Subject: Portable grounding sets for our line crews

Hello,

Our crews work on switched-off overhead lines. Before anyone touches a conductor, they tie it to earth, so that a wrong closing or an induced voltage cannot hurt them. We need a new single grounding set for this: one cable with a clamp for the line at one end and a clamp for tower steel or a ground rod at the other. We expect to buy 3,000 sets a year.

The line clamp goes up on an insulated clamp stick to ASTM F711, whose hook takes an eye 19 mm inside and 33 mm outside. It must grip round conductors from 5 to 35 mm. The ground clamp is worked by a gloved hand. It must grip steel 3 to 35 mm thick, often painted, and rods from 15 to 25 mm. Crews put up to 20 N m into anything they have to turn.

The set must reach 1.6 m from line to steel and weigh no more than 4.5 kg. It must meet ASTM F855 grade 3, which is 27 kA for 15 cycles at 60 Hz, and measure no more than 0.8 milliohm from end to end. It lives outdoors, in rain, from -40 to +60 °C.

Our depots change cables themselves, so the joints between cable and clamps must use the standard's 5/8-11 UNC threaded connection. Inspectors must be able to see the strands where they enter the end fittings without cutting anything. The line clamp should also take an optional 3/8 in stud.

The maker is a small foundry with its own machine shop. It has no high-pressure casting machines, and two fitters assemble with hand tools and a small press.

Regards,
Line equipment purchasing

## Design

**What the set has to survive**

Two loads size it: 27 kA for 0.25 s, and a worker's torque on the clamps. I design for 25 N m, a quarter above the crews' 20 N m; what F855's 32 N m still asks of the parts stands in the check against the brief.

**1. The fault sets the cable**

The cable is 2/0 fine-stranded copper, 67.4 mm². In 0.25 s no heat escapes, so (27,000² × 0.25)/67.4² = 40,100 A²s/mm⁴, which heats copper by about 300 K from 20 °C. The next size down, 1/0 at 53.5 mm², would rise by about 630 K. The cable is 1,830 mm long. Its own resistance is 0.0172 × 1.83/67.4 = 0.47 milliohm, which leaves 0.33 for the joints.

**2. Gripping a line from the end of a stick**

- **Screw or spring.** A spring jaw is quicker, but the worker would have to hold its full force open through the stick. A screw multiplies his torque, so the line clamp is a C with a screw.
- **Entry.** A sloping lip leads the conductor into a hook, where the clamp hangs while he turns the eye. With the jaw fully back there are 40 mm between its flat and the lip's root.
- **Seat.** The hook is a V with faces at 25 degrees. The empty jaw stops 2.6 mm below its rounded apex, so a 5 mm conductor is squeezed before the jaw bottoms. So shallow a V does not centre a dry conductor by itself. The worker has to settle the clamp before he tightens it.
- **Screw.** It is 3/4-6 Acme in aluminium bronze, which runs well in aluminium. Its lead angle is 4.6 degrees. Even at a friction of 0.10 the friction angle is 5.9 degrees, so it holds its setting.
- **Force.** 25 N m gives about 8.3 kN at a friction of 0.17 and about 12.5 kN when freshly greased, at 0.10.

**3. Keeping the line jaw straight and pulling it back**

Two cheeks straddle the body's 46 mm rail with 0.6 mm of play on each side, so the jaw cannot turn with the screw. The screw's tip pushes on a stainless washer in the jaw's socket. Two M8 dog-point screws run in a groove near the tip and pull the jaw open. On the opening stop, 25 N m pulls with up to 11.5 kN when freshly greased. The two 6 mm dogs then see 11,500/56.5 = 204 MPa in shear, and the groove's edge 11,500/23 = 500 MPa in bearing, which can dent it. The groove leaves 1.2 mm for tip wear before the clamping thrust could reach the dogs.

**4. A C frame that is light and carries current**

Both bodies are aluminium A356-T6. Bronze would do, but it is 2.8 times as dense and the worker lifts this clamp on a stick.

The C body's back is a 46 mm wide rail joined to a 21 mm thick spine. Its weakest straight section is at the slot for the cable's band. There 8.3 kN acts about 34 mm from the section's centre, which is 281 N m on about 68,000 mm⁴. That gives about 60 MPa of tension inside and 70 MPa of compression outside, and half as much again at 12.5 kN.

The conductor bears directly on the body, so no current has to pass through the eye screw.

**5. Reaching painted steel**

- **Layout.** A second C-clamp would put its main screw on the centre of the work. I want that place for a hardened 1/2-13 set screw that pierces paint. So the main screw runs beside the work and pulls a moving jaw toward a fixed one. The handle also stays in one place at every opening.
- **Its price.** The grip is 33 mm off the screw's axis and tries to tip the jaw. The jaw is therefore a 59 mm long nut with a plain land at each end, 47 mm apart, riding on the screw's crests.
- **Screw.** It is 7/8-6 stub Acme with a 19.1 mm core. The line clamp's thread has a 14.3 mm core and would see 2.4 times the bending stress.
- **Force.** 25 N m on the handle gives 3.4 to 5.5 kN for friction from 0.17 to 0.10; I take 4.1 kN as the working figure. The set screw, tightened last, brings 25/(0.2 × 0.0127) = 9.8 kN.
- **Travel.** The jaws open from zero to 40.5 mm. The nut needs room behind the fixed jaw, so the body's channel continues there as a well, with a 5 mm drain.
- **Contact.** A toothed insert of tinned 7075-T6 sits on the fixed jaw. It can be replaced when worn, and a shallow notch seats rods.

**6. Joining copper to aluminium**

A copper ferrule is crimped on each cable end. Its 5/8-11 stud screws into a 25 mm long boss. Current passes mainly through its shoulder, which has 166 mm² of contact bedded in joint compound. A nut at 27 N m pulls with about 8.5 kN, or 51 MPa on that face. The crimps close barrel and strands from 249 to 222 mm², which leaves no air between the strands.

**7. Keeping whip and bending off the crimp**

A tapered EPDM sleeve covers each cable end, with a shorter EPDM tube filling its mouth. A worm-drive band squeezes both on the jacket and ties them to the clamp's web, so whip and bending stay off the crimp. A straight pull still goes mainly through the crimp, which is far stiffer than the rubber. With the band loosened the sleeves slide back for inspection and uncover a 5 mm ring of bare strands between ferrule and jacket. A jacket butting against the ferrule would hide them, and cutting it back under the line clamp's band would cost about 5 of the band's 12.7 mm of grip. So the ferrule ends early instead, 2 mm past its last crimp. The joint sheds water but is not sealed.

**Making 3,000 sets a year**

- **Bodies and jaws:** gravity die cast, heat treated, then milled, drilled and threaded. This suits the foundry and allows a sand core for the ground body's channel. It asks for 2 degrees of draft, round corners and 1 to 2 mm of stock on cut faces.
- **Eye screw:** drop forged, then turned. The flat eye parts easily between two dies.
- **T-screw:** sand cast, then turned. Its 114 mm crossbar spreads too far from the shank for a simple forging from bar.
- **Insert:** sawn from bar, milled and tinned.
- **Ferrules:** turned from 22 mm bar, barrels annealed, tinned.
- **Sleeves:** outer ones moulded on a core, inner ones cut from extruded tube.
- **Bought:** cable, bands, washers, nuts, spring pin and all small screws.

**Putting it together**

1. Thread both pairs of sleeves on the cable, strip it and crimp the ferrules, with 5 mm of strands left bare before the jacket.
2. Put the tip washer in the line jaw and lay the jaw on the rail. Run the eye screw through the boss into it and fit the two dog-point screws with thread lock.
3. Lay the greased ground jaw in its channel. Run the T-screw and thrust washer through body and jaw, then add the end washer and spring pin.
4. Bed the insert in joint compound, screw it on from below and add the set screw.
5. Spin each clamp on its ferrule; fit lock washer and nut.
6. Push up the sleeves, thread the bands through their slots and tighten them.
7. Run both screws through their travel and measure the resistance.

**Check against the brief**

- Reach 1.6 m: met, with 1.83 m of cable.
- Conductors 5 to 35 mm: met; the seat takes 4 to 38 mm.
- Steel 3 to 35 mm, rods 15 to 25 mm: met; the opening is 0 to 40.5 mm.
- Gloved hand and painted steel: to be tested, on the 114 mm crossbar and with the set screw's cup point.
- Mass 4.5 kg: met by estimate as drawn, at 3.6 to 4 kg with the cable; what the strengthening for 32 N m adds has to be worked out.
- 0.8 milliohm: about 0.6 expected; to be tested.
- 27 kA for 15 cycles: from 60 °C the cable reaches about 410 °C, far below copper's melting point of 1,083 °C; clamps and joints are to be tested.
- 20 N m on any screw: not shown. The fillet peaks below scale to 152 to 192 MPa, so the worst still passes its yield; to be tested once the fillets are stronger. F855's 32 N m: missed. At 25 N m, with a fresh-greased line screw or the ground set screw, I estimate peaks of 190 to 240 MPa in the root fillets against a yield of 185. The T-screw reaches about 260 MPa with the jaws wide open, about its yield, and the eye screw's groove can dent on the opening stop. So 25 N m is the limit, with slight local yield, and that is too little: F855 grade 3 also asks a clamp to stay usable after 32 N m, where these peaks grow by 32/25, to as much as 307 MPa in the fillets and 333 MPa in the T-screw. The fillets, the T-screw, the eye screw's groove and the two dogs in it (204 × 32/25 = 261 MPa in shear, about their yield) must be made stronger for 32 N m before release. The fillets' new sections have to be worked out, and so has the room that a thicker T-screw, a deeper groove and larger dogs take in the jaws and bodies. The model doesn't have this strengthening yet.
- F711 stick, 5/8-11 connection and 3/8 in stud: met, with a 19 mm eye, about 21 mm of engaged thread and an 11 mm hole.
- Visible strands: met; the ferrule ends 43 mm from its seat and the jacket starts at 48 mm, so 5 mm of bare strands show once the sleeves are back.
- Rain and -40 to +60 °C: materials chosen for it; to be tested. The ferrule joints rely on joint compound and yearly resistance checks.
- Two fitters, hand tools and a small press: enough for the screws, nuts, bands and spring pin. The force to close the 16 mm hexagon crimps has to be worked out and compared with the press.

design.py (build123d, millimetres) builds the pieces and their assembly, and ends with product, the parts list, where each made piece names the folder of its shop programs. Its other words: bodies: what moves as one, the first standing still; joins: how the copies of a body hold; joints: a tree, each at 0 in the pose drawn; after: joints that move first; lifted: off the floor for this move; flexible: thin and springy; stops: copies that meet at the end of a range; couples: gears, screws, belts and cables; cables: drawn only; order: each copy with the way it comes from, and how far; show: about six seconds of the product at work; stands: false if it is held, hung or bolted down; set: formed after fitting; comes_out: pulls right out; along: threaded on before the wire is fixed; yearly: how many are made in a year; spec: the ratings, loads, sizes and flows of such a product; lead: screwed in along its way; tools: tool points with their payload; harnesses: wires and cables with their ends, holds and runs, cut to length.

FILE: design.py
"""Temporary grounding set: a C-clamp and a flat-jaw clamp on 1.83 m of 2/0 cable."""
from math import cos, radians, sin, tan

from build123d import *


# Threads: major diameter, pitch and the nut's bore
EYE_D, EYE_PITCH, EYE_BORE = 19.05, 25.4 / 6, 15  # 3/4-6 Acme
TEE_D, TEE_PITCH, TEE_BORE = 22.225, 25.4 / 6, 19.8  # 7/8-6 stub Acme: it carries the flat jaw's tipping moment
STUD_D, STUD_PITCH = 15.875, 25.4 / 11  # 5/8-11 UNC: the threaded ferrule of ASTM F855
SET_D, SET_PITCH = 12.7, 25.4 / 13  # 1/2-13 UNC
ACME_ANGLE, ROOT_PLAY, FLANK_PLAY = 29, 0.35, 0.08  # class 2G of ASME B1.5 and B1.8

# Castings; a body's screw runs along y and it parts at z = 0
DRAFT, STOCK, EDGE_R, ROOT_R = 2, 1, 1.2, 2
RIB, RIB_WIDE = 6, 27.5
WEB, SPINE, PANEL_T, ARCH_WEB = 8, 21, 18.6, 14  # the C body's spine carries the screw's thrust in bending
BOSS_D, BOSS_L, SPOT_D, SEAT_D, MOUTH_D = 28, 25, 31, 23, 16.5
SPLAY = 4  # the cable leans away from the screw
BAR, SLOT_W, SLOT_L = 8, 5, 15  # the band's slot, and the bar that it leaves at the web's edge

# C body
HOOK_W, HOOK_AT, HOOK_R = 46, (1, 95), 28.5
THROAT_X, RAIL_X, ARM_Y, KNEE_R, HEEL_R = -21, 22, 29, 16, 19
VEE_Y, VEE_ANGLE, VEE_R, CORNER_R, SEAT_INSET = 115.5, 25, 8.5, 10, 0.5
LIP_ROOT, LIP_TIP, LIP_T, LIP_W = 93.5, (-49, 82), 5, 20
ARCH_AT, ARCH_R, ARCH_W, ARCH_T = (17, 101), 42, 23, 5.5
FOOT_RIB_Y, PANEL_Y = 9.5, 33
PANEL = [(17, 15.5, 1), (45.5, 15.5, 2), (44.5, PANEL_Y + 0.5, 2), (31, PANEL_Y + 0.5, 2), (25.5, 23.5, 15), (17, 19.5, 1)]
HANGER_AT, HANGER_D = (38.5, 25), 11
C_SEAT, C_BAND = (65.5, 99), 54  # the ferrule's seat, and the band's distance from it

# C jaw; the screw runs along z
C_JAW_H, C_JAW_W, C_JAW_PART, CHEEK_PLAY = 24.5, 57, 14.5, 0.6
C_JAW_NOSE, C_JAW_FLAT, C_JAW_BACK, CHEEK_X, RELIEF_ANGLE = -17, 7.5, 20, 32, 35
C_JAW_ARCH = [(-12, 12, 1), (-6, 19, ROOT_R), (7, 19, ROOT_R), (10.5, 10.5, 1)]
HUB_D, PAD_W, PAD_Y, RETAINER_SPOT = 25, 14, 18.2, 11
RETAINER_Z, RETAINER_D, RETAINER_PITCH, RETAINER_L = 7.5, 8, 1.25, 10
DOG_D, DOG_L = 6, 3  # two facing dog points run free in the eye screw's groove and take the opening stop
SOCKET_D, PILOT_L, DISC_T = 14.5, 16, 0.8  # the pilot turns on a steel washer on the socket's floor
TOOTH, TOOTH_H = 3, 1.25
C_GROOVES = [TOOTH * k for k in range(-2, 7)]
C_JAW_Y = 58

# Eye screw, from its tip; the eye takes the hook of an ASTM F711 clamp stick
EYE_Z, EYE_OD, EYE_ID, NECK_D = -152, 33, 19, 13
EYE_T = 11.5  # the ring is oval in section, to take the stick's torque
EYE_THREAD = (-132, -17)
PILOT_D, GROOVE_D = SOCKET_D - 0.25, 10
GROOVE_Z = [RETAINER_Z - PILOT_L + z for z in (-DOG_D / 2 - 1.2, DOG_D / 2 + 0.3)]

# Flat body
FLAT_L, FLAT_W, BARREL_D, CONE_L = 117, 48, 41, 12
GUIDE_X, ANVIL_X, ANVIL_Y, ANVIL_R = 16, 49, 28, 4
FLOOR_R = 9  # the channel's corners at the fixed jaw's root
FLANGE_X, FLANGE = 6, [(-2, 10, 14), (ANVIL_X, 21, 2)]
GUSSETS = [(-45, 36), (-45, 17), (-33, 16.5), (-29, -2.5, 7), (35, -2.5, 2), (47, 23)]
CHANNEL_W, CHANNEL_R, END_WALL = 32, 1.5, 6
WELL_Y, DRAIN_Y, DRAIN_D = 10, 13.5, 5  # the channel goes on behind the fixed jaw as a drained well
JOURNAL_HOLE, TIP_HOLE = 22.35, 12.5
F_SEAT, F_BAND = (-50, 39), 63

# Flat jaw, from its teeth along the screw: a long nut, whose two plain ends ride on the screw's crests and keep it square
F_JAW_H, F_JAW_W, F_JAW_TIP, F_JAW_NOSE, GUIDE_PLAY = 26, 42, 51, 5, 0.5
TUBE_D, TUBE_Y, LAND_L, NUT_Y = CHANNEL_W - 2, (-25, 34), 12, (-2, 17)
CHAMBER_D, FLARE_R = 23.2, TUBE_D / 2 + 0.3  # grease chambers at both ends of the thread
F_GROOVES = [19.5 + TOOTH * k for k in range(11)]
F_JAW_Y = 59.5

# Insert and set screw
INSERT_L, INSERT_H, NOTCH_R, NOTCH_H, FINE_TOOTH, FINE_H = 32, 8.5, 8, 1, 2, 0.9
FINE_GROOVES = [side * (5 + FINE_TOOTH * k) for side in (-1, 1) for k in range(6)]
INSERT_BEVEL = GUIDE_X + ANVIL_R + INSERT_L - ANVIL_X
GRIP_X = ANVIL_X - INSERT_L / 2
FIX_D, FIX_L, FIX_HOLE, FIX_SINK, FIX_Y, FIX_SPACING = 5, 16, 5.5, 11, 20.5, 22  # the insert's screws come from below
FIX_WASHER = (9.2, 5.1, 1.2)
SET_L, SET_HEAD = 25.4, 9.5
SET_Y = SET_L + 0.3
SET_SPOT, SET_SEAT = 18, 12

# T-screw, from the body's lower face
COLLAR_D, COLLAR_T, STEM_D, STEM_Z = 27, 5, 14.5, -16
THRUST_T = 0.8  # the washer under the collar
COLLAR_BACK = [(STEM_D / 2, STEM_Z), (STEM_D / 2, STEM_Z + 6, 5), (COLLAR_D / 2, -THRUST_T - COLLAR_T, 1.5)]
CROSS_Z, CROSS_L, CROSS_D, KNOB_D, KNOB_L = -60, 114, 13, 21, 9
TEE_THREAD, RELIEF_D, RELIEF_L = (33, FLAT_L - END_WALL - 2), 19, 4
TIP_D, TIP_Z, CENTRE_L = TIP_HOLE - 0.3, FLAT_L + 12, 3
WASHER_T, PIN_D, PIN_L, END_PLAY = 2.5, 5, 20, 0.7  # washer and pin keep the screw in
PIN_Z = FLAT_L + WASHER_T + END_PLAY + PIN_D / 2

# Termination, along z from the ferrule's seat
CABLE_D, CABLE_L, IN_SLEEVE = 16.5, 1830, 150  # 2/0 grounding cable, ASTM F855 grade 3
FERRULE_D, FERRULE_L, STUD_L, STUD_NECK_D, STUD_NECK_L = 20, 43, 41, 12.8, 4
JACKET_Z = FERRULE_L + 5  # a ring of bare strands shows between ferrule and jacket
SHOULDER_D, SHOULDER_L = 22, 4  # the contact face, bedded in joint compound; the nut takes 27 N m
CRIMPS, CRIMP_L, CRIMP_AF = (7, 25), 16, 16  # the crimp's hexagon takes a 16 mm spanner
STRAND_D, STRAND_HOLE, STRAND_Z, CRIMPED_D = 12.4, 13, 7, 8.75  # the die presses the strands solid
BLANK_L = FERRULE_L - 3.5  # the barrel grows as it is crimped
LOCK_D, LOCK_BORE, LOCK_T, NUT_AF, NUT_H = 24.4, 16.2, 3.5, 23.8, 9.5
SLEEVE_Z, SLEEVE_L, SLEEVE_D, SLEEVE_TIP_D, RING_R = 36, 165, 32, 20.5, 0.7
RINGS = [(90, SLEEVE_D), (100, 30.5), (115, 28), (126, 25.5), (141, 22.5)]  # place and diameter
SLEEVE_BORE = [(0, 26), (1.5, 25), (90, 23.4), (141, 17), (SLEEVE_L, CABLE_D)]
FILLER_D, FILLER_L = 25, 40  # it fills the sleeve's mouth and is stretched over the ferrule's end, to shed rain
BAND_W, BAND_T, BAND_LEAN, WORM_D, WORM_L = 12.7, 0.7, 13, 11, 17
WEB_EDGE = -SLEEVE_D / 2  # the sleeve lies against the web

ON_FLOOR = (Align.CENTER, Align.CENTER, Align.MIN)
HANGING = (Align.CENTER, Align.CENTER, Align.MAX)
ALONG = Rot(-90, 0, 0)  # lays a piece's z along a body's screw
C_PLAN = Pos(*C_SEAT) * Rot(0, 0, SPLAY)  # x points away from the web, -y along the cable
F_PLAN = Pos(*F_SEAT) * Rot(0, 0, 180 + SPLAY)
PADS = [Rot(0, 0, turn) * Location((0, -PAD_Y, RETAINER_Z), (90, 0, 0)) for turn in (0, 180)]
C_END, F_END = (plan * Rot(90, 0, 0) for plan in (C_PLAN, F_PLAN))


def spot(place, x=0, y=0, z=0):
    return (place * Pos(x, y, z)).position


def way(place, x=0, y=0, z=0):
    return spot(place, x, y, z) - place.position


def drafted(height, angle=DRAFT):
    """The pending sketch, drawn up from the parting."""
    prism = extrude(amount=height, dir=(0, 0, 1), mode=Mode.PRIVATE).solid()
    return prism.draft(prism.faces().sort_by(Axis.Z)[1:-1], Plane.XY, angle)


def draw_rib(width, radius=EDGE_R):
    rib = drafted(width / 2)
    add(rib.fillet(radius, rib.edges().group_by(Axis.Z)[-1]))


def sink_pocket(web=WEB):
    """Sinks the pending sketch to the web, with draft and a rounded root."""
    pocket = drafted(RIB_WIDE / 2, -DRAFT)
    add(Pos(0, 0, web / 2) * pocket.fillet(ROOT_R, pocket.edges().group_by(Axis.Z)[0]), mode=Mode.SUBTRACT)


def outline(*corners):
    """A face through corners (x, y) or (x, y, radius)."""
    with BuildSketch() as face:
        with BuildLine():
            FilletPolyline([c[:2] for c in corners], radius=[c[2] if len(c) > 2 else 0 for c in corners], close=True)
        make_face()
    return face.sketch


def turned(*profile):
    """A solid about z from the (radius, z) corners of its outside."""
    with BuildPart() as solid:
        with BuildSketch(Plane.XZ):
            add(outline((0, profile[0][1]), *profile, (0, profile[-1][1])))
        revolve()
    return solid.part


def acme_root(depth, pitch):
    """The width of a groove's floor."""
    return pitch / 2 + FLANK_PLAY - (depth + ROOT_PLAY) * tan(radians(ACME_ANGLE / 2))


def acme_groove(crest, root, pitch, start, end):
    """The turns of a right-hand Acme groove between two radii; it runs out past start and end."""
    half, lip = acme_root(abs(crest - root), pitch) / 2, crest + 0.2 * (crest - root)
    mouth = half + abs(lip - root) * tan(radians(ACME_ANGLE / 2))
    with BuildPart() as turn:
        with BuildLine():
            Helix(pitch, pitch, root)
        with BuildSketch(Plane.XZ):
            Polygon((root, -half), (lip, -mouth), (lip, mouth), (root, half), align=None)
        sweep(is_frenet=True)
    return [Pos(0, 0, end - k * pitch) * turn.part for k in range(int((end - start) / pitch + 2.5))]


def acme_nut(d, bore, pitch, start, end, screw_end):
    """The groove of a nut, in step with its screw's thread."""
    return acme_groove(bore / 2, d / 2 + ROOT_PLAY, pitch, start, end + (screw_end + pitch / 2 - end) % pitch)


def cast_boss(length, d=BOSS_D):
    """A boss along y, with stock and draft on its ends."""
    with BuildPart() as boss:
        with BuildSketch(), Locations((0, length / 2)):
            Rectangle(2 * d, length + 3 * STOCK)
        add(drafted(d))
        mirror(about=Plane.XY)
        Cylinder(d / 2, 2 * length + d, rotation=(90, 0, 0), mode=Mode.INTERSECT)
    return boss.part


def band_slot(plan, distance):
    with BuildPart() as slot:
        with BuildSketch(Plane(plan)), Locations((WEB_EDGE - BAR - SLOT_W / 2, -distance)):
            RectangleRounded(SLOT_W, SLOT_L, 2)
        add(drafted(SPINE / 2, -DRAFT))
    return slot.part


def vee(apex, left, right):
    slope = tan(radians(VEE_ANGLE))
    return (right, apex - right * slope, CORNER_R), (0, apex, VEE_R), (left, apex + left * slope, CORNER_R)


def hook():
    """Half of the wide band that forms lip, hook, rail and arm."""
    (x, y), (tip_x, tip_y), arm = HOOK_AT, LIP_TIP, ARM_Y - 1
    with BuildPart() as band:
        with BuildSketch() as side:
            add(outline((0, arm - RIB), (x + HOOK_R, arm - RIB, HEEL_R), (x + HOOK_R, y), (0, y)))
            with Locations(HOOK_AT):
                Circle(HOOK_R)
            add(outline(LIP_TIP, (THROAT_X, LIP_ROOT), (THROAT_X, LIP_ROOT + 2 * LIP_T), (tip_x, tip_y + LIP_T)))
            add(outline(LIP_TIP, (tip_x, arm - 1), (RAIL_X, arm - 1, KNEE_R), *vee(VEE_Y - 2 * STOCK, THROAT_X, RAIL_X), (THROAT_X, LIP_ROOT, 2)), mode=Mode.SUBTRACT)
            fillet(side.vertices().sort_by_distance((x - HOOK_R, LIP_ROOT + 2 * LIP_T))[0], 5)
        draw_rib(HOOK_W)
        with BuildSketch(Plane.XZ):  # the lip narrows to a round tip
            add(outline((tip_x + 1, 0), (tip_x + 2, LIP_W / 2, 12), (x - HOOK_R + 3, HOOK_W / 2 + 1), (tip_x - 1, HOOK_W), (tip_x - 1, 0)))
        extrude(amount=VEE_Y, dir=(0, 1, 0), mode=Mode.SUBTRACT)
        with BuildSketch(Plane.XZ):  # the arm narrows to the boss
            Polygon((-1, BOSS_D / 2 - 0.5), (RAIL_X - 2, HOOK_W / 2 + 1), (-1, HOOK_W), align=None)
        extrude(amount=C_JAW_Y, dir=(0, 1, 0), mode=Mode.SUBTRACT)
    return band.part


def arch():
    """Half of the rimmed web over the hook."""
    with BuildPart() as web:
        with BuildSketch():
            with Locations(ARCH_AT):
                Circle(ARCH_R)
            split(bisect_by=Plane.ZX.offset(ARCH_AT[1] + 1))
            with Locations(HOOK_AT):
                Circle(HOOK_R - 1, mode=Mode.SUBTRACT)
        draw_rib(ARCH_W)
        with BuildSketch() as recess:
            with Locations(ARCH_AT):
                Circle(ARCH_R - ARCH_T)
            split(bisect_by=Plane(C_END).offset(-RIB), keep=Keep.BOTTOM)
            with Locations(HOOK_AT):
                Circle(HOOK_R - 0.4, mode=Mode.SUBTRACT)
            fillet(recess.vertices(), ROOT_R + 0.2)
        sink_pocket(ARCH_WEB)
    return web.part


def back():
    """Half of the web behind the rail, with its ribs and the cable support."""
    spine, rail, rib = RAIL_X + 1.5, HOOK_AT[0] + HOOK_R - 0.6, FOOT_RIB_Y + RIB / 2
    foot, panel, reach = 2 - C_SEAT[1], PANEL_Y + 1 - C_SEAT[1], spine - C_SEAT[0]
    support, beside = WEB_EDGE - RIB, -SEAT_D / 2 - 1.5  # the spine widens behind the ferrule

    def at(x, y, radius=0):
        return *tuple(spot(C_PLAN, x, y))[:2], radius

    with BuildPart() as web:
        with BuildSketch():
            add(outline((0, 1), at(WEB_EDGE, foot, 3), at(WEB_EDGE, 2 - SLEEVE_Z, 10), at(beside, 12 - SLEEVE_Z, 10), at(beside, 0.5, 5),
                        at(0, 0.5), at(0, RIB + 0.5), at(reach, RIB + 0.5), (spine, ARM_Y - 3, KNEE_R + 1.5), (0, ARM_Y - 3)))
        add(drafted(RIB_WIDE / 2))
        with BuildSketch():
            add(outline((5, rib, 3), at(support, foot + rib - 0.5, 3), at(support, panel, 2), at(3, panel, 3), at(3, 1.2, 3), at(rail - C_SEAT[0], 1.2, 3),
                        (rail, ARM_Y - RIB - 0.4, HEEL_R), (5, ARM_Y - RIB - 0.4, 3)))
        sink_pocket(SPINE)
        with BuildSketch(), Locations((0, rib - RIB)):
            RectangleRounded(2 * C_SEAT[0], 2 * RIB, 3, align=(Align.CENTER, Align.MAX))
        sink_pocket()
        fillet(web.edges().group_by(Axis.Z)[-1], EDGE_R)
        with BuildSketch():  # thinner panel for the hanger stud
            add(outline(*PANEL))
        add(Pos(0, 0, PANEL_T / 2) * drafted(1.3, -15), mode=Mode.SUBTRACT)
    return web.part


def c_casting():
    with BuildPart() as body:
        for half in hook(), arch(), back():
            add(half)
        add(band_slot(C_PLAN, C_BAND), mode=Mode.SUBTRACT)
        mirror(about=Plane.XY)
        add([cast_boss(ARM_Y - RIB / 2), C_PLAN * cast_boss(BOSS_L)])
        with Locations((0, ARM_Y - RIB + 1.5 * STOCK)):  # bead round the screw's boss
            add(cast_boss(RIB - 3 * STOCK, BOSS_D + 2))
    return body.part


def ferrule_hole():
    """What is cut from a ferrule's boss: the countersunk thread and both faces."""
    sink = 0.3 * (MOUTH_D - STUD_D)
    with BuildPart() as cut:
        add(turned((MOUTH_D / 2, 0), (STUD_D / 2, sink), (STUD_D / 2, BOSS_L - sink), (MOUTH_D / 2, BOSS_L)))
        Cylinder(SEAT_D / 2, 10, align=HANGING)
        with Locations((0, 0, BOSS_L)):
            Cylinder(SPOT_D / 2, 10, align=ON_FLOOR)
    return ALONG * cut.part


def conductor_seat(stock=0):
    """Takes round conductors from 4 to 38 across."""
    left, right = THROAT_X + SEAT_INSET + stock, RAIL_X - SEAT_INSET - stock
    return outline((left, LIP_ROOT), (right, LIP_ROOT), *vee(VEE_Y - stock, left, right))


def make_c_body():
    with BuildPart() as body:
        add(c_casting())
        extrude(conductor_seat(), amount=HOOK_W, both=True, mode=Mode.SUBTRACT)
        split(bisect_by=Plane.ZX)
        add(C_PLAN * ferrule_hole(), mode=Mode.SUBTRACT)
        with Locations(HANGER_AT):
            Hole(HANGER_D / 2)
        bore = turned((EYE_D / 2 + 1, -1), (EYE_BORE / 2, (EYE_D - EYE_BORE) / 2), (EYE_BORE / 2, ARM_Y + 1))
        for cut in bore, *acme_nut(EYE_D, EYE_BORE, EYE_PITCH, 0, ARM_Y, C_JAW_Y + PILOT_L + EYE_THREAD[1]):
            add(ALONG * cut, mode=Mode.SUBTRACT)
    return body.part


def c_jaw_casting():
    under, crown = [(C_JAW_NOSE - 1, 14), *C_JAW_ARCH, (CHEEK_X + 1, 14)], C_JAW_ARCH[1][1] + 0.5
    top, slope, gap = C_JAW_H + STOCK, tan(radians(RELIEF_ANGLE)), HOOK_W / 2 + CHEEK_PLAY
    with BuildPart() as block:
        with BuildSketch() as plan:
            with Locations((C_JAW_NOSE, 0)):
                Rectangle(CHEEK_X - C_JAW_NOSE, C_JAW_W, align=(Align.MIN, Align.CENTER))
            with Locations((C_JAW_BACK, 0)):  # the cheeks straddle the rail
                Rectangle(CHEEK_X, 2 * gap, align=(Align.MIN, Align.CENTER), mode=Mode.SUBTRACT)
            fillet(plan.vertices(), ROOT_R)
        add(drafted(top - C_JAW_PART))
        mirror(about=Plane.XY)
    with BuildPart() as jaw:
        add(Pos(0, 0, C_JAW_PART) * block.part)
        with BuildSketch(Plane.XZ):
            add(outline(*under, (CHEEK_X + 1, top + 1), (2 / slope - C_JAW_FLAT, top + 1), (C_JAW_NOSE - 1, C_JAW_H + slope * (C_JAW_NOSE + C_JAW_FLAT - 1))))
        extrude(amount=C_JAW_W, both=True, mode=Mode.INTERSECT)
        with BuildSketch(Plane((C_JAW_FLAT, 0, C_JAW_H), x_dir=(1, 0, -slope), z_dir=(slope, 0, 1))):  # relief for the hook's V
            Rectangle(CHEEK_X, 2 * gap + 0.4)
        extrude(amount=C_JAW_PART, taper=-DRAFT, mode=Mode.SUBTRACT)
        with BuildSketch(Plane.XY.offset(crown)):  # hub
            Circle(HUB_D / 2)
        extrude(amount=-crown, taper=DRAFT)
        with BuildSketch(Plane.XY.offset(crown)):  # pads for the retaining screws
            RectangleRounded(PAD_W, 2 * (PAD_Y + STOCK), ROOT_R)
        extrude(amount=-crown, taper=DRAFT)
    return jaw.part


def grooves(places, z, depth):
    """90 degree grooves along y in the face at z."""
    with BuildPart() as cut:
        with BuildSketch(Plane.XZ), Locations([(x, z) for x in places]):
            RegularPolygon(depth, 4)
        extrude(amount=C_JAW_W, both=True)
    return cut.part


def make_c_jaw():
    with BuildPart() as jaw:
        add(c_jaw_casting())
        split(bisect_by=Plane.XY.offset(C_JAW_H), keep=Keep.BOTTOM)
        add(grooves(C_GROOVES, C_JAW_H, TOOTH_H), mode=Mode.SUBTRACT)
        Cylinder(SOCKET_D / 2, PILOT_L + DISC_T, align=ON_FLOOR, mode=Mode.SUBTRACT)
        with Locations(PADS):
            Cylinder(RETAINER_SPOT / 2, 2 * STOCK, align=ON_FLOOR, mode=Mode.SUBTRACT)
            Hole(RETAINER_D / 2, PAD_Y)
    return jaw.part


def eye():
    with BuildPart() as ring:
        with BuildSketch(Plane.XY.offset(EYE_Z)), Locations(((EYE_OD + EYE_ID) / 4, 0)):
            Ellipse((EYE_OD - EYE_ID) / 4, EYE_T / 2)
        revolve(axis=Axis((0, 0, EYE_Z), (0, 1, 0)))
        neck = EYE_Z + EYE_ID / 2 + 1
        add(turned((3, neck), (NECK_D / 2, neck + 2, 5), (NECK_D / 2, EYE_THREAD[0] + 1)))
    return ring.part


def make_eye_screw():
    (start, end), r, pilot = EYE_THREAD, EYE_D / 2, PILOT_D / 2
    low, high = GROOVE_Z
    with BuildPart() as screw:
        add(turned((NECK_D / 2, start), (r, start + r - NECK_D / 2), (r, end - r + pilot), (pilot, end), (pilot, -1), (pilot - 1, 0)))
        add(acme_groove(r, EYE_BORE / 2 - ROOT_PLAY, EYE_PITCH, start, end), mode=Mode.SUBTRACT)
        with Locations((0, 0, low)):
            Cylinder(r, high - low, align=ON_FLOOR, mode=Mode.SUBTRACT)
            Cylinder(GROOVE_D / 2, high - low, align=ON_FLOOR)
        add(eye())
    return screw.part


def boss_arm():
    """Half of the ribbed arm that carries the flat body's ferrule boss."""
    with BuildPart() as web:
        with BuildSketch(Plane(F_PLAN)), Locations((0, 0.5)):
            Rectangle(-F_SEAT[0] - 10, BOSS_L - 1, align=(Align.MAX, Align.MIN))
        add(drafted(RIB_WIDE / 2))
        with BuildSketch(Plane(F_PLAN)), Locations((0, BOSS_L / 2)):
            RectangleRounded(-2 * F_SEAT[0], BOSS_L - 1 - 2 * RIB, 3)
        sink_pocket()
        fillet(web.edges().group_by(Axis.Z)[-1], EDGE_R)
    return web.part


def flat_blank():
    """The flat body's casting without its channel."""
    r, stock = BARREL_D / 2, 2 * STOCK
    top = FLAT_L + stock
    with BuildPart() as body:
        with BuildSketch():  # barrel
            Polygon((-r - 2, -stock), (r + 2, -stock), (r + 2, ANVIL_Y - 2), (GUIDE_X - 2, ANVIL_Y - 2), (GUIDE_X - 2, top), (-r - 2, top), align=None)
        add(drafted(r + 1))
        with BuildPart(mode=Mode.INTERSECT) as barrel:
            add(ALONG * Rot(0, 0, 90) * turned((COLLAR_D / 2, -stock - 1), (r, CONE_L, 4), (r, top + 1)))
            with Locations((0, FLAT_L / 2)):  # with the roots of the web
                Box(3 * r, top + stock + 1, WEB - 0.1)
                Box(4 * r, top + stock + 0.5, 4 * r, mode=Mode.INTERSECT)
            fillet(barrel.edges().filter_by(Edge.is_interior), ROOT_R)
        with BuildSketch():  # web along the cable, and both gussets
            add(outline(*GUSSETS, (0, ANVIL_Y - 4), (0, top + 0.5), *[tuple(spot(F_PLAN, WEB_EDGE, y))[:2] for y in (F_SEAT[1] - top + 0.5, 3)]))
        draw_rib(WEB)
        with BuildSketch(Plane(F_PLAN)), Locations((WEB_EDGE - BAR / 2, -F_BAND)):  # seat under the band
            RectangleRounded(BAR - 0.8, SLOT_L, 2)
        draw_rib(SPINE)
        with BuildSketch():  # channel's edge and fixed jaw
            add(outline((FLANGE_X, top + 1), *FLANGE, (ANVIL_X, ANVIL_Y + stock), (GUIDE_X + stock, ANVIL_Y + stock, ANVIL_R), (GUIDE_X + stock, top + 1)))
        draw_rib(FLAT_W)
        add(boss_arm())
        add(band_slot(F_PLAN, F_BAND), mode=Mode.SUBTRACT)
        mirror(about=Plane.XY)
        add(F_PLAN * cast_boss(BOSS_L))
    return body.part


def channel():
    """The room of the sand core: open to the front above the fixed jaw, a well behind it."""
    r, low, high = CHANNEL_W / 2, ANVIL_Y + STOCK, FLAT_L - END_WALL
    with BuildPart() as core:
        with BuildSketch(Plane.YZ):
            add(outline((low, -r, FLOOR_R), (high, -r), (high, r), (low, r, FLOOR_R)))
        extrude(amount=ANVIL_X + STOCK, dir=(1, 0, 0))
        with Locations((0, high)):
            Cylinder(r, high - WELL_Y, rotation=(90, 0, 90), align=ON_FLOOR)
        ends = core.faces().filter_by(Axis.Y).sort_by(Axis.Y)
        fillet(ends[0].edges() + ends[-1].edges().sort_by(Axis.X)[:-1], CHANNEL_R)
    return core.part


def make_flat_body():
    with BuildPart() as body:
        add(flat_blank())
        add(channel(), mode=Mode.SUBTRACT)
        with BuildSketch():  # the channel's edges and the insert's seat
            add(outline((GUIDE_X, ANVIL_Y, ANVIL_R), (FLAT_L, ANVIL_Y), (GUIDE_X, 2 * FLAT_L)))
        extrude(amount=FLAT_W, both=True, mode=Mode.SUBTRACT)
        split(bisect_by=Plane.ZX.offset(FLAT_L), keep=Keep.BOTTOM)
        split(bisect_by=Plane.ZX)
        add(F_PLAN * ferrule_hole(), mode=Mode.SUBTRACT)
        with Locations((0, DRAIN_Y)):
            Cylinder(DRAIN_D / 2, FLAT_W, align=HANGING, mode=Mode.SUBTRACT)
        with Locations(ALONG):
            Cylinder(JOURNAL_HOLE / 2, ANVIL_Y, align=ON_FLOOR, mode=Mode.SUBTRACT)
            Cylinder(TIP_HOLE / 2, FLAT_L, align=ON_FLOOR, mode=Mode.SUBTRACT)
            with Locations((GRIP_X, 0)), GridLocations(0, FIX_SPACING, 1, 2):
                Cylinder(FIX_HOLE / 2, ANVIL_Y, align=ON_FLOOR, mode=Mode.SUBTRACT)
                Cylinder(FIX_SINK / 2, FIX_Y, align=ON_FLOOR, mode=Mode.SUBTRACT)
    return body.part


def flat_jaw_casting():
    (low, high), back, face = TUBE_Y, GUIDE_X + GUIDE_PLAY, -2 * STOCK
    with BuildPart() as jaw:
        with BuildSketch():  # wedge
            add(outline((back, face), (F_JAW_TIP, face), (F_JAW_TIP, F_JAW_NOSE), (back + 3, F_JAW_H), (back, F_JAW_H)))
        draw_rib(F_JAW_W)
        with BuildSketch():  # neck
            add(outline((0, face - 0.5), (GRIP_X, face - 0.5), (back + 4, F_JAW_H - 2), (0, high)))
        draw_rib(TUBE_D - 1)
        mirror(about=Plane.XY)
        with Locations((0, low)):
            add(cast_boss(high - low, TUBE_D))
        with BuildSketch(Plane.XZ), Locations((4, 0)):  # the tube flares into the neck
            Circle(TUBE_D / 2 - 0.8)
        extrude(amount=14, dir=(-0.3, -1, 0))
    return jaw.part


def tube_bore():
    """Radius and place along the flat jaw's nut: land, chamber, thread, chamber, land."""
    (low, high), (start, end), land, chamber, bore = TUBE_Y, NUT_Y, JOURNAL_HOLE / 2, CHAMBER_D / 2, TEE_BORE / 2
    return [(chamber, low), (land, low + 1), (land, low + LAND_L), (chamber, low + LAND_L + 1), (chamber, start - 1), (bore, start + 1),
            (bore, end), (chamber, end), (chamber, high - LAND_L), (land, high - LAND_L), (land, high)]


def make_flat_jaw():
    (low, high), (start, end) = TUBE_Y, NUT_Y
    with BuildPart() as jaw:
        add(flat_jaw_casting())
        split(bisect_by=Plane.ZX.offset(low))
        split(bisect_by=Plane.ZX.offset(high), keep=Keep.BOTTOM)
        with BuildSketch():  # the toothed face
            add(outline((FLARE_R, 0, ROOT_R), (FLARE_R, low), (2 * F_JAW_TIP, 0)))
        revolve(axis=Axis.Y, mode=Mode.SUBTRACT)
        with Locations(ALONG):
            add(grooves(F_GROOVES, 0, TOOTH_H), mode=Mode.SUBTRACT)
            for cut in turned(*tube_bore()), *acme_nut(TEE_D, TEE_BORE, TEE_PITCH, start, end - TEE_PITCH, TEE_THREAD[1] - F_JAW_Y):
                add(cut, mode=Mode.SUBTRACT)
            with Locations((GRIP_X, 0, SET_SEAT)):
                Cylinder(SET_SPOT / 2, F_JAW_H, align=ON_FLOOR, mode=Mode.SUBTRACT)
                Hole(SET_D / 2)
    return jaw.part


def make_insert():
    with BuildPart() as insert:
        Box(INSERT_L, FLAT_W, INSERT_H, align=ON_FLOOR)
        chamfer(insert.edges().group_by(Axis.Z)[0].sort_by(Axis.X)[0], INSERT_BEVEL)
        add(grooves(FINE_GROOVES, INSERT_H, FINE_H), mode=Mode.SUBTRACT)
        with Locations((0, 0, INSERT_H - NOTCH_H + NOTCH_R)):  # a shallow bed for rounds
            Cylinder(NOTCH_R, FLAT_W, rotation=(90, 0, 0), mode=Mode.SUBTRACT)
        with GridLocations(0, FIX_SPACING, 1, 2):
            Hole(FIX_D / 2)
    return insert.part


def tee():
    """Crossbar and stem."""
    end, r = CROSS_L / 2, CROSS_D / 2
    knob = [(r, end - KNOB_L - 1, 3), (KNOB_D / 2, end - KNOB_L + 2, 3), (KNOB_D / 2, end - 2, 3), (1, end)]
    with BuildPart() as handle:
        add(Pos(0, 0, CROSS_Z) * Rot(0, 90, 0) * turned(*[(c[0], -c[1], *c[2:]) for c in reversed(knob)], *knob))
        add(Rot(0, 0, 45) * turned((r - 0.3, CROSS_Z), (STEM_D / 2, STEM_Z)))
        fillet(handle.edges().filter_by(GeomType.BSPLINE), 5)
    return handle.part


def make_t_screw():
    (start, end), r, neck, tip = TEE_THREAD, TEE_D / 2, RELIEF_D / 2, TIP_D / 2
    with BuildPart() as screw:
        add(turned((neck, start - RELIEF_L), (neck, start), (r, start + r - neck), (r, end - r + neck), (neck, end), (tip, end + 1.5), (tip, TIP_Z - 1), (tip - 1, TIP_Z)))
        add(acme_groove(r, TEE_BORE / 2 - ROOT_PLAY, TEE_PITCH, start, end), mode=Mode.SUBTRACT)
        add(turned(*COLLAR_BACK, (COLLAR_D / 2, -THRUST_T), (r, -THRUST_T), (r, start - RELIEF_L - r + neck), (neck, start - RELIEF_L)))
        add(tee())
        with Locations((0, 0, TIP_Z)):  # for the lathe's centre
            Cone(0, CENTRE_L * tan(radians(30)), CENTRE_L, align=HANGING, mode=Mode.SUBTRACT)
        with Locations(Location((0, 0, PIN_Z), (90, 0, 0))):
            Hole(PIN_D / 2)
    return screw.part


def ferrule_blank(length):
    r, shoulder, stud, neck = FERRULE_D / 2, SHOULDER_D / 2, STUD_D / 2, STUD_NECK_D / 2
    with BuildPart() as ferrule:
        add(turned((neck, -STUD_L), (stud, stud - neck - STUD_L), (stud, -STUD_NECK_L), (neck, -STUD_NECK_L), (neck, 0),
                   (shoulder, 0), (shoulder, SHOULDER_L), (r, SHOULDER_L + shoulder - r), (r, length - 1.5), (r - 1.5, length)))
        add(turned((0.01, STRAND_Z - 0.3 * STRAND_HOLE), (STRAND_HOLE / 2, STRAND_Z), (STRAND_HOLE / 2, length)), mode=Mode.SUBTRACT)
    return ferrule.part


def make_ferrule():
    with BuildPart() as ferrule:
        add(ferrule_blank(FERRULE_L))
        for z in CRIMPS:  # the hexagon die closes the barrel on the strands
            with Locations((0, 0, z)):
                Cylinder(FERRULE_D, CRIMP_L, align=ON_FLOOR, mode=Mode.SUBTRACT)
            with BuildSketch(Plane.XY.offset(z)):
                RegularPolygon(CRIMP_AF / 2, 6, major_radius=False)
                Circle(CRIMPED_D / 2, mode=Mode.SUBTRACT)
            extrude(amount=CRIMP_L)
    return ferrule.part


def make_bare_strands():
    """The cable's stripped end, as the crimps leave it."""
    r, tight = STRAND_D / 2, CRIMPED_D / 2
    waists = [corner for z in CRIMPS for corner in ((r, z), (tight, z), (tight, z + CRIMP_L), (r, z + CRIMP_L))]
    return turned(*waists[1:], (r, JACKET_Z))


def sleeve_outside():
    with BuildPart() as sleeve:
        add(turned((SLEEVE_D / 2, 0, 1), *[(d / 2, z) for z, d in RINGS], (SLEEVE_TIP_D / 2, SLEEVE_L)))
        for z, d in RINGS:  # the sleeve is trimmed at a ring for thicker cable
            with Locations((0, 0, z)):
                Torus(d / 2 - 0.1, RING_R)
    return sleeve.part


def make_sleeve():
    with BuildPart() as sleeve:
        add(sleeve_outside())
        add(turned(*[(d / 2, z) for z, d in SLEEVE_BORE]), mode=Mode.SUBTRACT)
    return sleeve.part


def ring(outside, bore, height):
    with BuildPart() as tube:
        Cylinder(outside / 2, height, align=ON_FLOOR)
        Hole(bore / 2)
    return tube.part


def make_inner_sleeve():
    return ring(FILLER_D, CABLE_D, FILLER_L)


def make_clip_band():
    """The band goes round the sleeve and the web's bar."""
    r = SLEEVE_D / 2
    with BuildPart() as band:
        with BuildSketch():
            for grow, mode in (BAND_T, Mode.ADD), (0, Mode.SUBTRACT):
                x, lean = r + BAR + grow, radians(BAND_LEAN)
                corner, leave = (r + grow - x * sin(lean)) / cos(lean), (r + grow) * Vector(-sin(lean), cos(lean))
                with BuildLine():
                    strap = FilletPolyline(leave, (-x, corner), (-x, -corner), (leave.X, -leave.Y), radius=1 + grow)
                    ThreePointArc(strap @ 0, (r + grow, 0), strap @ 1)
                make_face(mode=mode)
        extrude(amount=BAND_W / 2, both=True)
        straight = [Rot(0, 0, 90 + BAND_LEAN) * Pos(r, 2.5 * k) for k in range(4)]
        with Locations(*PolarLocations(r, 13, BAND_LEAN - 27, 117), *straight):  # the worm's slots
            Box(3, 1.1, BAND_W - 5, rotation=(-10, 0, 0), mode=Mode.SUBTRACT)
    return band.part


def make_clip_worm():
    """The clip's housing and screw, with the free end of the band."""
    r = SLEEVE_D / 2 + BAND_T
    axis = Plane(Pos(r + WORM_D / 2, 0, 0) * ALONG)
    with BuildPart() as worm:
        with BuildSketch(axis):
            Circle(WORM_D / 2)
            Rectangle(WORM_D / 2, WORM_D, align=(Align.MAX, Align.CENTER))
            with Locations((1 - WORM_D / 2, 0)):
                Rectangle(2, BAND_W + 2)
        extrude(amount=WORM_L / 2, both=True)
        with Locations(axis):
            Cylinder(2.5, WORM_L + 4)
        with BuildSketch(axis.offset(WORM_L / 2 + 1.5)):
            RegularPolygon(4, 6, major_radius=False)
        extrude(amount=7)
        with Locations(axis.offset(WORM_L / 2 + 8.5)):
            Box(1.2, WORM_D, 4, rotation=(0, 0, 30), mode=Mode.SUBTRACT)
        with BuildSketch():
            with BuildLine():
                CenterArc((-6, 0), r + 6 + BAND_T, 0, -50)
            trace(line_width=BAND_T)
        extrude(amount=BAND_W / 2, both=True)
    return worm.part


def make_nut():
    with BuildPart() as nut:
        with BuildSketch():
            RegularPolygon(NUT_AF / 2, 6, major_radius=False)
            Circle(STUD_D / 2, mode=Mode.SUBTRACT)
        extrude(amount=NUT_H)
        flat = NUT_AF / 2 - 0.3
        add(turned((flat, 0), (flat + 3, 1.7), (flat + 3, NUT_H - 1.7), (flat, NUT_H)), mode=Mode.INTERSECT)
    return nut.part


def split_ring(outside, bore, height):
    with BuildPart() as washer:
        add(ring(outside, bore, height))
        with Locations(Location((outside / 2, 0, height / 2), (30, 0, 0))):
            Box(outside / 2, 0.5, 4 * height, mode=Mode.SUBTRACT)
    return washer.part


def make_set_screw():
    with BuildPart() as screw:
        Box(SET_D, SET_D, SET_HEAD, align=ON_FLOOR)
        add(turned((0.65 * SET_D, 0), (0.65 * SET_D, SET_HEAD - 1.5), (0.4 * SET_D, SET_HEAD)), mode=Mode.INTERSECT)
        add(turned((1, 1.5 - SET_L), (3.5, -SET_L), (SET_D / 2, 3 - SET_L), (SET_D / 2, -1), (SET_D / 2 - 1, 0)))  # cup point
    return screw.part


def make_retaining_screw():
    r, dog = RETAINER_D / 2, DOG_D / 2
    with BuildPart() as screw:
        add(turned((dog, -RETAINER_L - DOG_L), (dog, -RETAINER_L), (r, r - dog - RETAINER_L), (r, 0), (5, 0), (5, 3.8, 1)))
        with Locations((0, 0, 3.8)):
            Box(12, 1.2, 4, rotation=(0, 0, 45), mode=Mode.SUBTRACT)
    return screw.part


def make_insert_screw():
    with BuildPart() as screw:
        add(turned((2, -FIX_L), (FIX_D / 2, 0.5 - FIX_L), (FIX_D / 2, 0), (4.75, 0), (4.75, 2.75, 2.4)))
        with BuildSketch(Plane.XY.offset(2.75)):
            RegularPolygon(1.5, 6, major_radius=False)
        extrude(amount=-2, mode=Mode.SUBTRACT)
    return screw.part


def make_spring_pin():
    with BuildPart() as pin:
        Cylinder(PIN_D / 2, PIN_L, align=HANGING)
        chamfer(pin.edges().filter_by(GeomType.CIRCLE), 0.75, 0.4)
        Hole(0.3 * PIN_D)
        with Locations((0, -PIN_D / 2)):
            Box(0.5, PIN_D, PIN_L, align=HANGING, mode=Mode.SUBTRACT)
    return pin.part

C_CLAMP = Pos(52, 198, 35.2) * Rot(0, 0, -3) * Rot(0, 14.5, 0)
F_CLAMP = Pos(121, -253, 22.4) * Rot(0, 0, -4) * Rot(3, 0, 0) * Rot(0, -6, 0)
COIL = [(110, 46, 13), (72, 7, 9), (22, -25, 9), (-42, -49, 9), (-113, -37, 9), (-168, 16, 9), (-183, 86, 9),
        (-155, 148, 9), (-80, 166, 9), (-4, 130, 9), (34, 60, 10), (26, -15, 26), (-29, -58, 26), (-102, -60, 24),
        (-167, -17, 24), (-189, 54, 26), (-162, 113, 26), (-93, 132, 25), (-20, 112, 26), (38, 66, 28)]
C_JAW = C_CLAMP * ALONG * Pos(0, 0, C_JAW_Y)
TEE = F_CLAMP * ALONG
FIXES = [TEE * Location((GRIP_X, side * FIX_SPACING / 2, FIX_Y), (180, 0, 0)) for side in (-1, 1)]
ENDS, TURNS = [C_CLAMP * C_END, F_CLAMP * F_END], [5, 22]
CLIPS = [end * Pos(0, 0, z) for end, z in zip(ENDS, (C_BAND, F_BAND))]
WORMS = [clip * Rot(0, 0, turn) for clip, turn in zip(CLIPS, (45, -12))]

if __name__ == "__main__":
    ferrule, nut, sleeve, inner_sleeve = make_ferrule(), make_nut(), make_sleeve(), make_inner_sleeve()
    strands, band, worm = make_bare_strands(), make_clip_band(), make_clip_worm()
    retainer, insert_screw = make_retaining_screw(), make_insert_screw()
    lock_washer, insert_washer = split_ring(LOCK_D, LOCK_BORE, LOCK_T), split_ring(*FIX_WASHER)
    assembly = Compound(children=[
        C_CLAMP * make_c_body(),  # C body-1
        C_JAW * make_c_jaw(),  # C jaw-1
        C_JAW * Pos(0, 0, PILOT_L) * make_eye_screw(),  # Eye screw-1
        C_JAW * Pos(0, 0, PILOT_L) * ring(14, 4.3, DISC_T),  # Tip washer-1
        *[C_JAW * pad * retainer for pad in PADS],  # Retaining screw with thread lock
        F_CLAMP * make_flat_body(),  # Flat body-1
        TEE * Pos(GRIP_X, 0, ANVIL_Y) * make_insert(),  # Insert-1
        *[seat * insert_washer for seat in FIXES],  # Insert washer
        *[seat * Pos(0, 0, FIX_WASHER[2]) * insert_screw for seat in FIXES],  # Insert screw with thread lock
        F_CLAMP * Pos(0, F_JAW_Y) * make_flat_jaw(),  # Flat jaw-1
        TEE * Pos(GRIP_X, 0, F_JAW_Y + SET_Y) * Rot(0, 0, 55) * make_set_screw(),  # Set screw-1
        TEE * make_t_screw(),  # T-screw-1
        TEE * Pos(0, 0, -THRUST_T) * ring(28.6, 22.4, THRUST_T),  # Thrust washer-1
        TEE * Pos(0, 0, FLAT_L) * ring(24, 13, WASHER_T),  # End washer-1
        TEE * Location((0, -PIN_L / 2, PIN_Z), (90, 0, 0)) * make_spring_pin(),  # Spring pin-1
        *[end * Rot(0, 0, turn) * ferrule for end, turn in zip(ENDS, TURNS)],  # Ferrule
        *[end * strands for end in ENDS],  # Bare strands
        *[end * Pos(0, 0, -BOSS_L - LOCK_T) * lock_washer for end in ENDS],  # Lock washer
        *[end * Pos(0, 0, -BOSS_L - LOCK_T - NUT_H) * Rot(0, 0, turn) * nut for end, turn in zip(ENDS, TURNS)],  # Nut
        *[end * Pos(0, 0, SLEEVE_Z) * inner_sleeve for end in ENDS],  # Inner sleeve
        *[end * Pos(0, 0, SLEEVE_Z) * sleeve for end in ENDS],  # Sleeve
        *[clip * band for clip in CLIPS],  # Clip band
        *[place * worm for place in WORMS],  # Clip worm
    ])

TIPS = [spot(end, z=JACKET_Z + IN_SLEEVE) for end in ENDS]
LAY = Spline(TIPS[0], *COIL, TIPS[1], tangents=[way(ENDS[0], z=1), way(ENDS[1], z=-1)], tangent_scalars=[1, 1])
C_TRAVEL = [ARM_Y - C_JAW_Y, VEE_Y - C_JAW_FLAT * tan(radians(VEE_ANGLE)) - C_JAW_H - C_JAW_Y]
F_TRAVEL = [ANVIL_Y + INSERT_H - F_JAW_Y, FLAT_L - END_WALL - TUBE_Y[1] - F_JAW_Y]
SET_IN = 360 * (SET_Y - SET_SEAT) / SET_PITCH  # degrees until the set screw's head meets the jaw
CASTING = {"material": "aluminium A356", "finish": "cast aluminium"}  # A356-T6: the foundry heat-treats it before any cut
BRONZE = {"material": "bronze CuAl10", "finish": "bronze"}  # nickel-aluminium bronze: CuAl10Ni5Fe4 forged, CuAl10Fe5Ni5 cast
AMPS, TORQUE = 300, 25
LINE_FORCE, GROUND_FORCE = 8300, 4100  # what TORQUE gives with greased screws; the set screw, tightened last, brings the flat jaw to 9800
HOSE_CLIP = "worm-drive hose clip SAE 20, 12.7 wide"
STAINLESS = {"material": "stainless steel 304", "finish": "stainless steel"}


def thread(male, d, pitch, start, end):
    return {"male": male, "d": d, "pitch": pitch, "from": start, "to": end}


def boss_thread(plan):
    return thread(False, STUD_D, STUD_PITCH, spot(plan), spot(plan, y=BOSS_L))


def both(piece):
    return [f"{piece}-1", f"{piece}-2"]


def crimp(n):
    out = way(ENDS[n - 1], z=1)
    return [{"put": [f"Sleeve-{n}"]},
            {"put": [f"Inner sleeve-{n}"], "from": -out, "travel": 50},
            {"put": [f"Bare strands-{n}"], "from": out, "travel": SLEEVE_Z + SLEEVE_L},
            {"put": [f"Ferrule-{n}"], "from": -out, "travel": 50}]


def terminate(n, clamp):
    # The clamp is spun on to the stud
    out = way(ENDS[n - 1], z=1)
    return [{"put": [clamp], "from": -out, "travel": STUD_L + 2, "lead": STUD_PITCH, "at": spot(ENDS[n - 1])},
            {"put": [f"Lock washer-{n}"], "from": -out, "travel": 30},
            {"put": [f"Nut-{n}"], "from": -out, "travel": 30},
            {"put": [f"Clip band-{n}"], "in_place": "threaded"},
            {"put": [f"Clip worm-{n}"], "from": way(WORMS[n - 1], 1), "travel": 30}]  # it comes fixed to its band


product = {
    "name": "Temporary grounding set with C-clamp and flat-jaw clamp",
    "yearly": 3000,
    "pieces": {
        "C body": {"folder": "c_body", **CASTING, "threads": [thread(False, EYE_D, EYE_PITCH, (0, 0, 0), (0, ARM_Y, 0)), boss_thread(C_PLAN)]},
        "C jaw": {"folder": "c_jaw", **CASTING},
        "Eye screw": {"folder": "eye_screw", **BRONZE, "threads": [thread(True, EYE_D, EYE_PITCH, *[(0, 0, z) for z in EYE_THREAD])]},
        "Tip washer": {"bought": "plain washer M4, 4.3 x 14 x 0.8, NF E 25-513 L", **STAINLESS, "grams": 1},
        "Retaining screw with thread lock": {"bought": f"slotted dog-point screw DIN 922 M{RETAINER_D} x {RETAINER_L} x {DOG_L}, A2-70", **STAINLESS, "grams": 6,
                                             "threads": [thread(True, RETAINER_D, RETAINER_PITCH, (0, 0, 0), (0, 0, -RETAINER_L))]},
        "Flat body": {"folder": "flat_body", **CASTING, "threads": [boss_thread(F_PLAN)]},
        "Insert": {"folder": "insert", "material": "aluminium 7075-T6", "finish": "tin"},  # bedded in joint compound; the clamp's own force presses it on its seat
        "Insert washer": {"bought": "spring lock washer M5, DIN 127 B, 5.1 x 9.2 x 1.2", **STAINLESS, "grams": 0.4},
        "Insert screw with thread lock": {"bought": f"ISO7380 M{FIX_D}x{FIX_L}", **STAINLESS},
        "Flat jaw": {"folder": "flat_jaw", **CASTING, "threads": [thread(False, TEE_D, TEE_PITCH, *[(0, y, 0) for y in NUT_Y])]},
        "Set screw": {"bought": "square-head set screw 1/2-13 x 1 in, cup point, case-hardened", "material": "zinc steel", "finish": "zinc steel", "grams": 31,
                      "threads": [thread(True, SET_D, SET_PITCH, (0, 0, 0), (0, 0, -SET_L))]},
        "T-screw": {"folder": "t_screw", **BRONZE, "threads": [thread(True, TEE_D, TEE_PITCH, *[(0, 0, z) for z in TEE_THREAD])]},
        "Thrust washer": {"bought": "round shim 7/8 x 1-1/8 x 1/32 in, stainless", **STAINLESS, "grams": 2},
        "End washer": {"bought": "ISO7089 M12", **STAINLESS},
        "Spring pin": {"bought": f"slotted spring pin ISO 8752 {PIN_D} x {PIN_L}, heavy duty, 17.54 kN", **STAINLESS, "material": "stainless steel 420", "grams": 2},
        "Ferrule": {"folder": "ferrule", "material": "copper ETP", "finish": "tin", "set": True,
                    "threads": [thread(True, STUD_D, STUD_PITCH, (0, 0, -STUD_NECK_L), (0, 0, -STUD_L))]},
        "Bare strands": {"bought": "2/0 copper rope conductor, stripped end of the cable", "material": "copper", "finish": "copper", "grams": 23},  # one with the cable
        "Lock washer": {"bought": "spring lock washer M16, DIN 7980, square section, 16.2 x 24.4 x 3.5", **STAINLESS, "grams": 6},
        "Nut": {"bought": "hex jam nut 5/8-11 UNC, ASME B18.2.2", **STAINLESS, "grams": 22, "threads": [thread(False, STUD_D, STUD_PITCH, (0, 0, 0), (0, 0, NUT_H))]},
        "Inner sleeve": {"folder": "inner_sleeve", "material": "rubber EPDM", "finish": "black rubber"},
        "Sleeve": {"folder": "sleeve", "material": "rubber EPDM", "finish": "#dc3f24 rubber"},
        "Clip band": {"bought": HOSE_CLIP, **STAINLESS, "flexible": True, "grams": 8},
        "Clip worm": {"bought": HOSE_CLIP, **STAINLESS, "grams": 16},
    },
    "bodies": {"frame": ["C body-1", "Flat body-1"], "line jaw": ["C jaw-1", "Tip washer-1", *both("Retaining screw with thread lock")], "eye screw": ["Eye screw-1"],
               "ground jaw": ["Flat jaw-1"], "set screw": ["Set screw-1"], "handle": ["T-screw-1", "Spring pin-1"]},
    "joins": [["Ferrule-1", "Bare strands-1", "crimp"], ["Ferrule-2", "Bare strands-2", "crimp"],
              ["Spring pin-1", "T-screw-1", "press"], ["Inner sleeve-1", "Sleeve-1", "press"], ["Inner sleeve-2", "Sleeve-2", "press"],
              ["Clip band-1", "Sleeve-1", "clamp"], ["Clip band-1", "C body-1", "clamp"],
              ["Clip band-2", "Sleeve-2", "clamp"], ["Clip band-2", "Flat body-1", "clamp"]],
    "joints": [
        {"name": "line jaw", "type": "slide", "on": "frame", "moves": "line jaw", "at": spot(C_JAW), "axis": way(C_JAW, z=1), "range": C_TRAVEL},
        {"name": "eye", "type": "hinge", "on": "line jaw", "moves": "eye screw", "at": spot(C_JAW, z=PILOT_L / 2), "axis": way(C_JAW, z=1),
         "range": [360 * z / EYE_PITCH for z in C_TRAVEL]},
        {"name": "handle", "type": "hinge", "on": "frame", "moves": "handle", "at": spot(TEE), "axis": way(TEE, z=1),
         "range": [-360 * z / TEE_PITCH for z in reversed(F_TRAVEL)], "lifted": True},
        {"name": "ground jaw", "type": "slide", "on": "frame", "moves": "ground jaw", "at": spot(TEE, z=F_JAW_Y), "axis": way(TEE, z=1), "range": F_TRAVEL},
        {"name": "set screw", "type": "screw", "on": "ground jaw", "moves": "set screw", "at": spot(TEE, GRIP_X, 0, F_JAW_Y), "axis": way(TEE, z=-1),
         "pitch": SET_PITCH, "range": [-360 * SET_L / SET_PITCH, SET_IN], "comes_out": True},
    ],
    "couples": [{"follows": "line jaw", "drive": "eye", "ratio": EYE_PITCH / 360, "between": ["C body-1", "Eye screw-1"]},
                {"follows": "ground jaw", "drive": "handle", "ratio": -TEE_PITCH / 360, "between": ["Flat jaw-1", "T-screw-1"]}],
    "stops": [{"joint": "line jaw", "at": C_TRAVEL[0], "between": ["C jaw-1", "C body-1"]},
              {"joint": "line jaw", "at": C_TRAVEL[1], "between": ["C jaw-1", "C body-1"]},
              {"joint": "ground jaw", "at": F_TRAVEL[0], "between": ["Flat jaw-1", "Insert-1"]},
              {"joint": "ground jaw", "at": F_TRAVEL[1], "between": ["Flat jaw-1", "Flat body-1"]},
              {"joint": "set screw", "at": SET_IN, "between": ["Set screw-1", "Flat jaw-1"]}],
    "harnesses": [{
        "name": "Ground cable", "after": "@far end",
        "ends": {f"crimp {n}": {"on": f"Ferrule-{n}", "drawn": f"Bare strands-{n}", "by": "ferrule", "at": spot(end, z=JACKET_Z), "out": way(end, z=1), "amps": AMPS, "mm2": 70}
                 for n, end in enumerate(ENDS, 1)},
        "holds": {f"sleeve {n}": {"by": f"Sleeve-{n}", "at": TIPS[n - 1], "along": way(end, z=1)} for n, end in enumerate(ENDS, 1)},
        "runs": [["crimp 1", IN_SLEEVE, "sleeve 1"], ["crimp 2", IN_SLEEVE, "sleeve 2"],
                 {"via": ["sleeve 1", CABLE_L - 2 * IN_SLEEVE, *[LAY @ (k / 60) for k in range(1, 60)], "sleeve 2"], "dressed": True}],
        "cables": [{"kind": "1x70 yellow flex rubber cable 600 V 105 C", "d": CABLE_D, "from": "crimp 1", "to": "crimp 2", "cores": [["GROUND", "1", "1", "yellow", AMPS]]}],
    }],
    "order": [
        *crimp(1),
        {"group": "far end", "steps": crimp(2)},
        {"put": ["@far end"], "from": -way(ENDS[1], z=1), "travel": SLEEVE_L},
        {"group": "line clamp", "steps": [
            {"put": ["C body-1"]},
            {"group": "line jaw", "steps": [{"put": ["C jaw-1"]}, {"put": ["Tip washer-1"], "from": way(C_JAW, z=-1), "travel": 20}]},
            {"put": ["@line jaw"], "from": way(C_CLAMP, -1), "travel": 90},
            {"put": ["Eye screw-1"], "from": way(C_JAW, z=-1), "travel": 80, "lead": EYE_PITCH, "at": spot(C_JAW)},
            *[{"put": [screw], "from": way(C_CLAMP, z=side), "travel": 30} for screw, side in zip(both("Retaining screw with thread lock"), (1, -1))]]},
        *terminate(1, "@line clamp"),
        {"group": "ground clamp", "steps": [
            {"put": ["Flat body-1"]},
            {"put": ["Flat jaw-1"], "from": way(TEE, 1), "travel": 70},
            {"group": "handle", "steps": [{"put": ["T-screw-1"]}, {"put": ["Thrust washer-1"], "from": way(TEE, z=1), "travel": TIP_Z + 5}]},
            {"put": ["@handle"], "from": way(TEE, z=-1), "travel": TIP_Z + 5, "lead": TEE_PITCH, "at": spot(TEE)},
            {"put": ["End washer-1"], "from": way(TEE, z=1), "travel": 20},
            {"put": ["Spring pin-1"], "from": way(F_CLAMP, z=1), "travel": 40},
            {"put": ["Insert-1"], "from": way(TEE, 1), "travel": 40},
            {"put": both("Insert washer"), "from": way(TEE, z=-1), "travel": 30},
            {"put": both("Insert screw with thread lock"), "from": way(TEE, z=-1), "travel": 40},
            {"put": ["Set screw-1"], "from": way(TEE, z=1), "travel": 70}]},
        *terminate(2, "@ground clamp"),
    ],
    "show": [{"move": {"handle": 1800}, "seconds": 2}, {"move": {"set screw": 360}, "seconds": 0.7},
             {"move": {"eye": -2160}, "seconds": 1.5}, {"move": {"eye": 2160}, "seconds": 2.5}],
    # The volts rate the jacket, not the line, and the grams include the cable
    "spec": {"volts": 600, "amps": AMPS, "hz": 60, "ka": 27, "watts_lost": 55, "cooling": "natural air", "grams": 3600,
             "use": "held, outdoor", "celsius": [-40, 60], "drop_mm": 1500,
             "mates": [["Ferrule-1", "5/8-11 UNC"], ["C body-1", "round conductor 4 to 38"], ["Insert-1", "flat steel 1.5 to 38"], ["Eye screw-1", "clamp stick eye 19"]],
             "swap": {"pull": way(C_CLAMP, 1, 1), "grip": "Eye screw-1", "release": "eye", "live": False, "tools": True},
             "work": [{"drive": "eye", "by": "arm", "out": "line jaw", "travel": 34, "newtons": LINE_FORCE},
                      {"drive": "handle", "by": "arm", "out": "ground jaw", "travel": 36.5, "newtons": GROUND_FORCE}],
             "loads": [{"joint": joint, "newton_metres": TORQUE} for joint in ("eye", "handle", "set screw")]},
    "stands": False,  # in use it hangs between line and tower
}
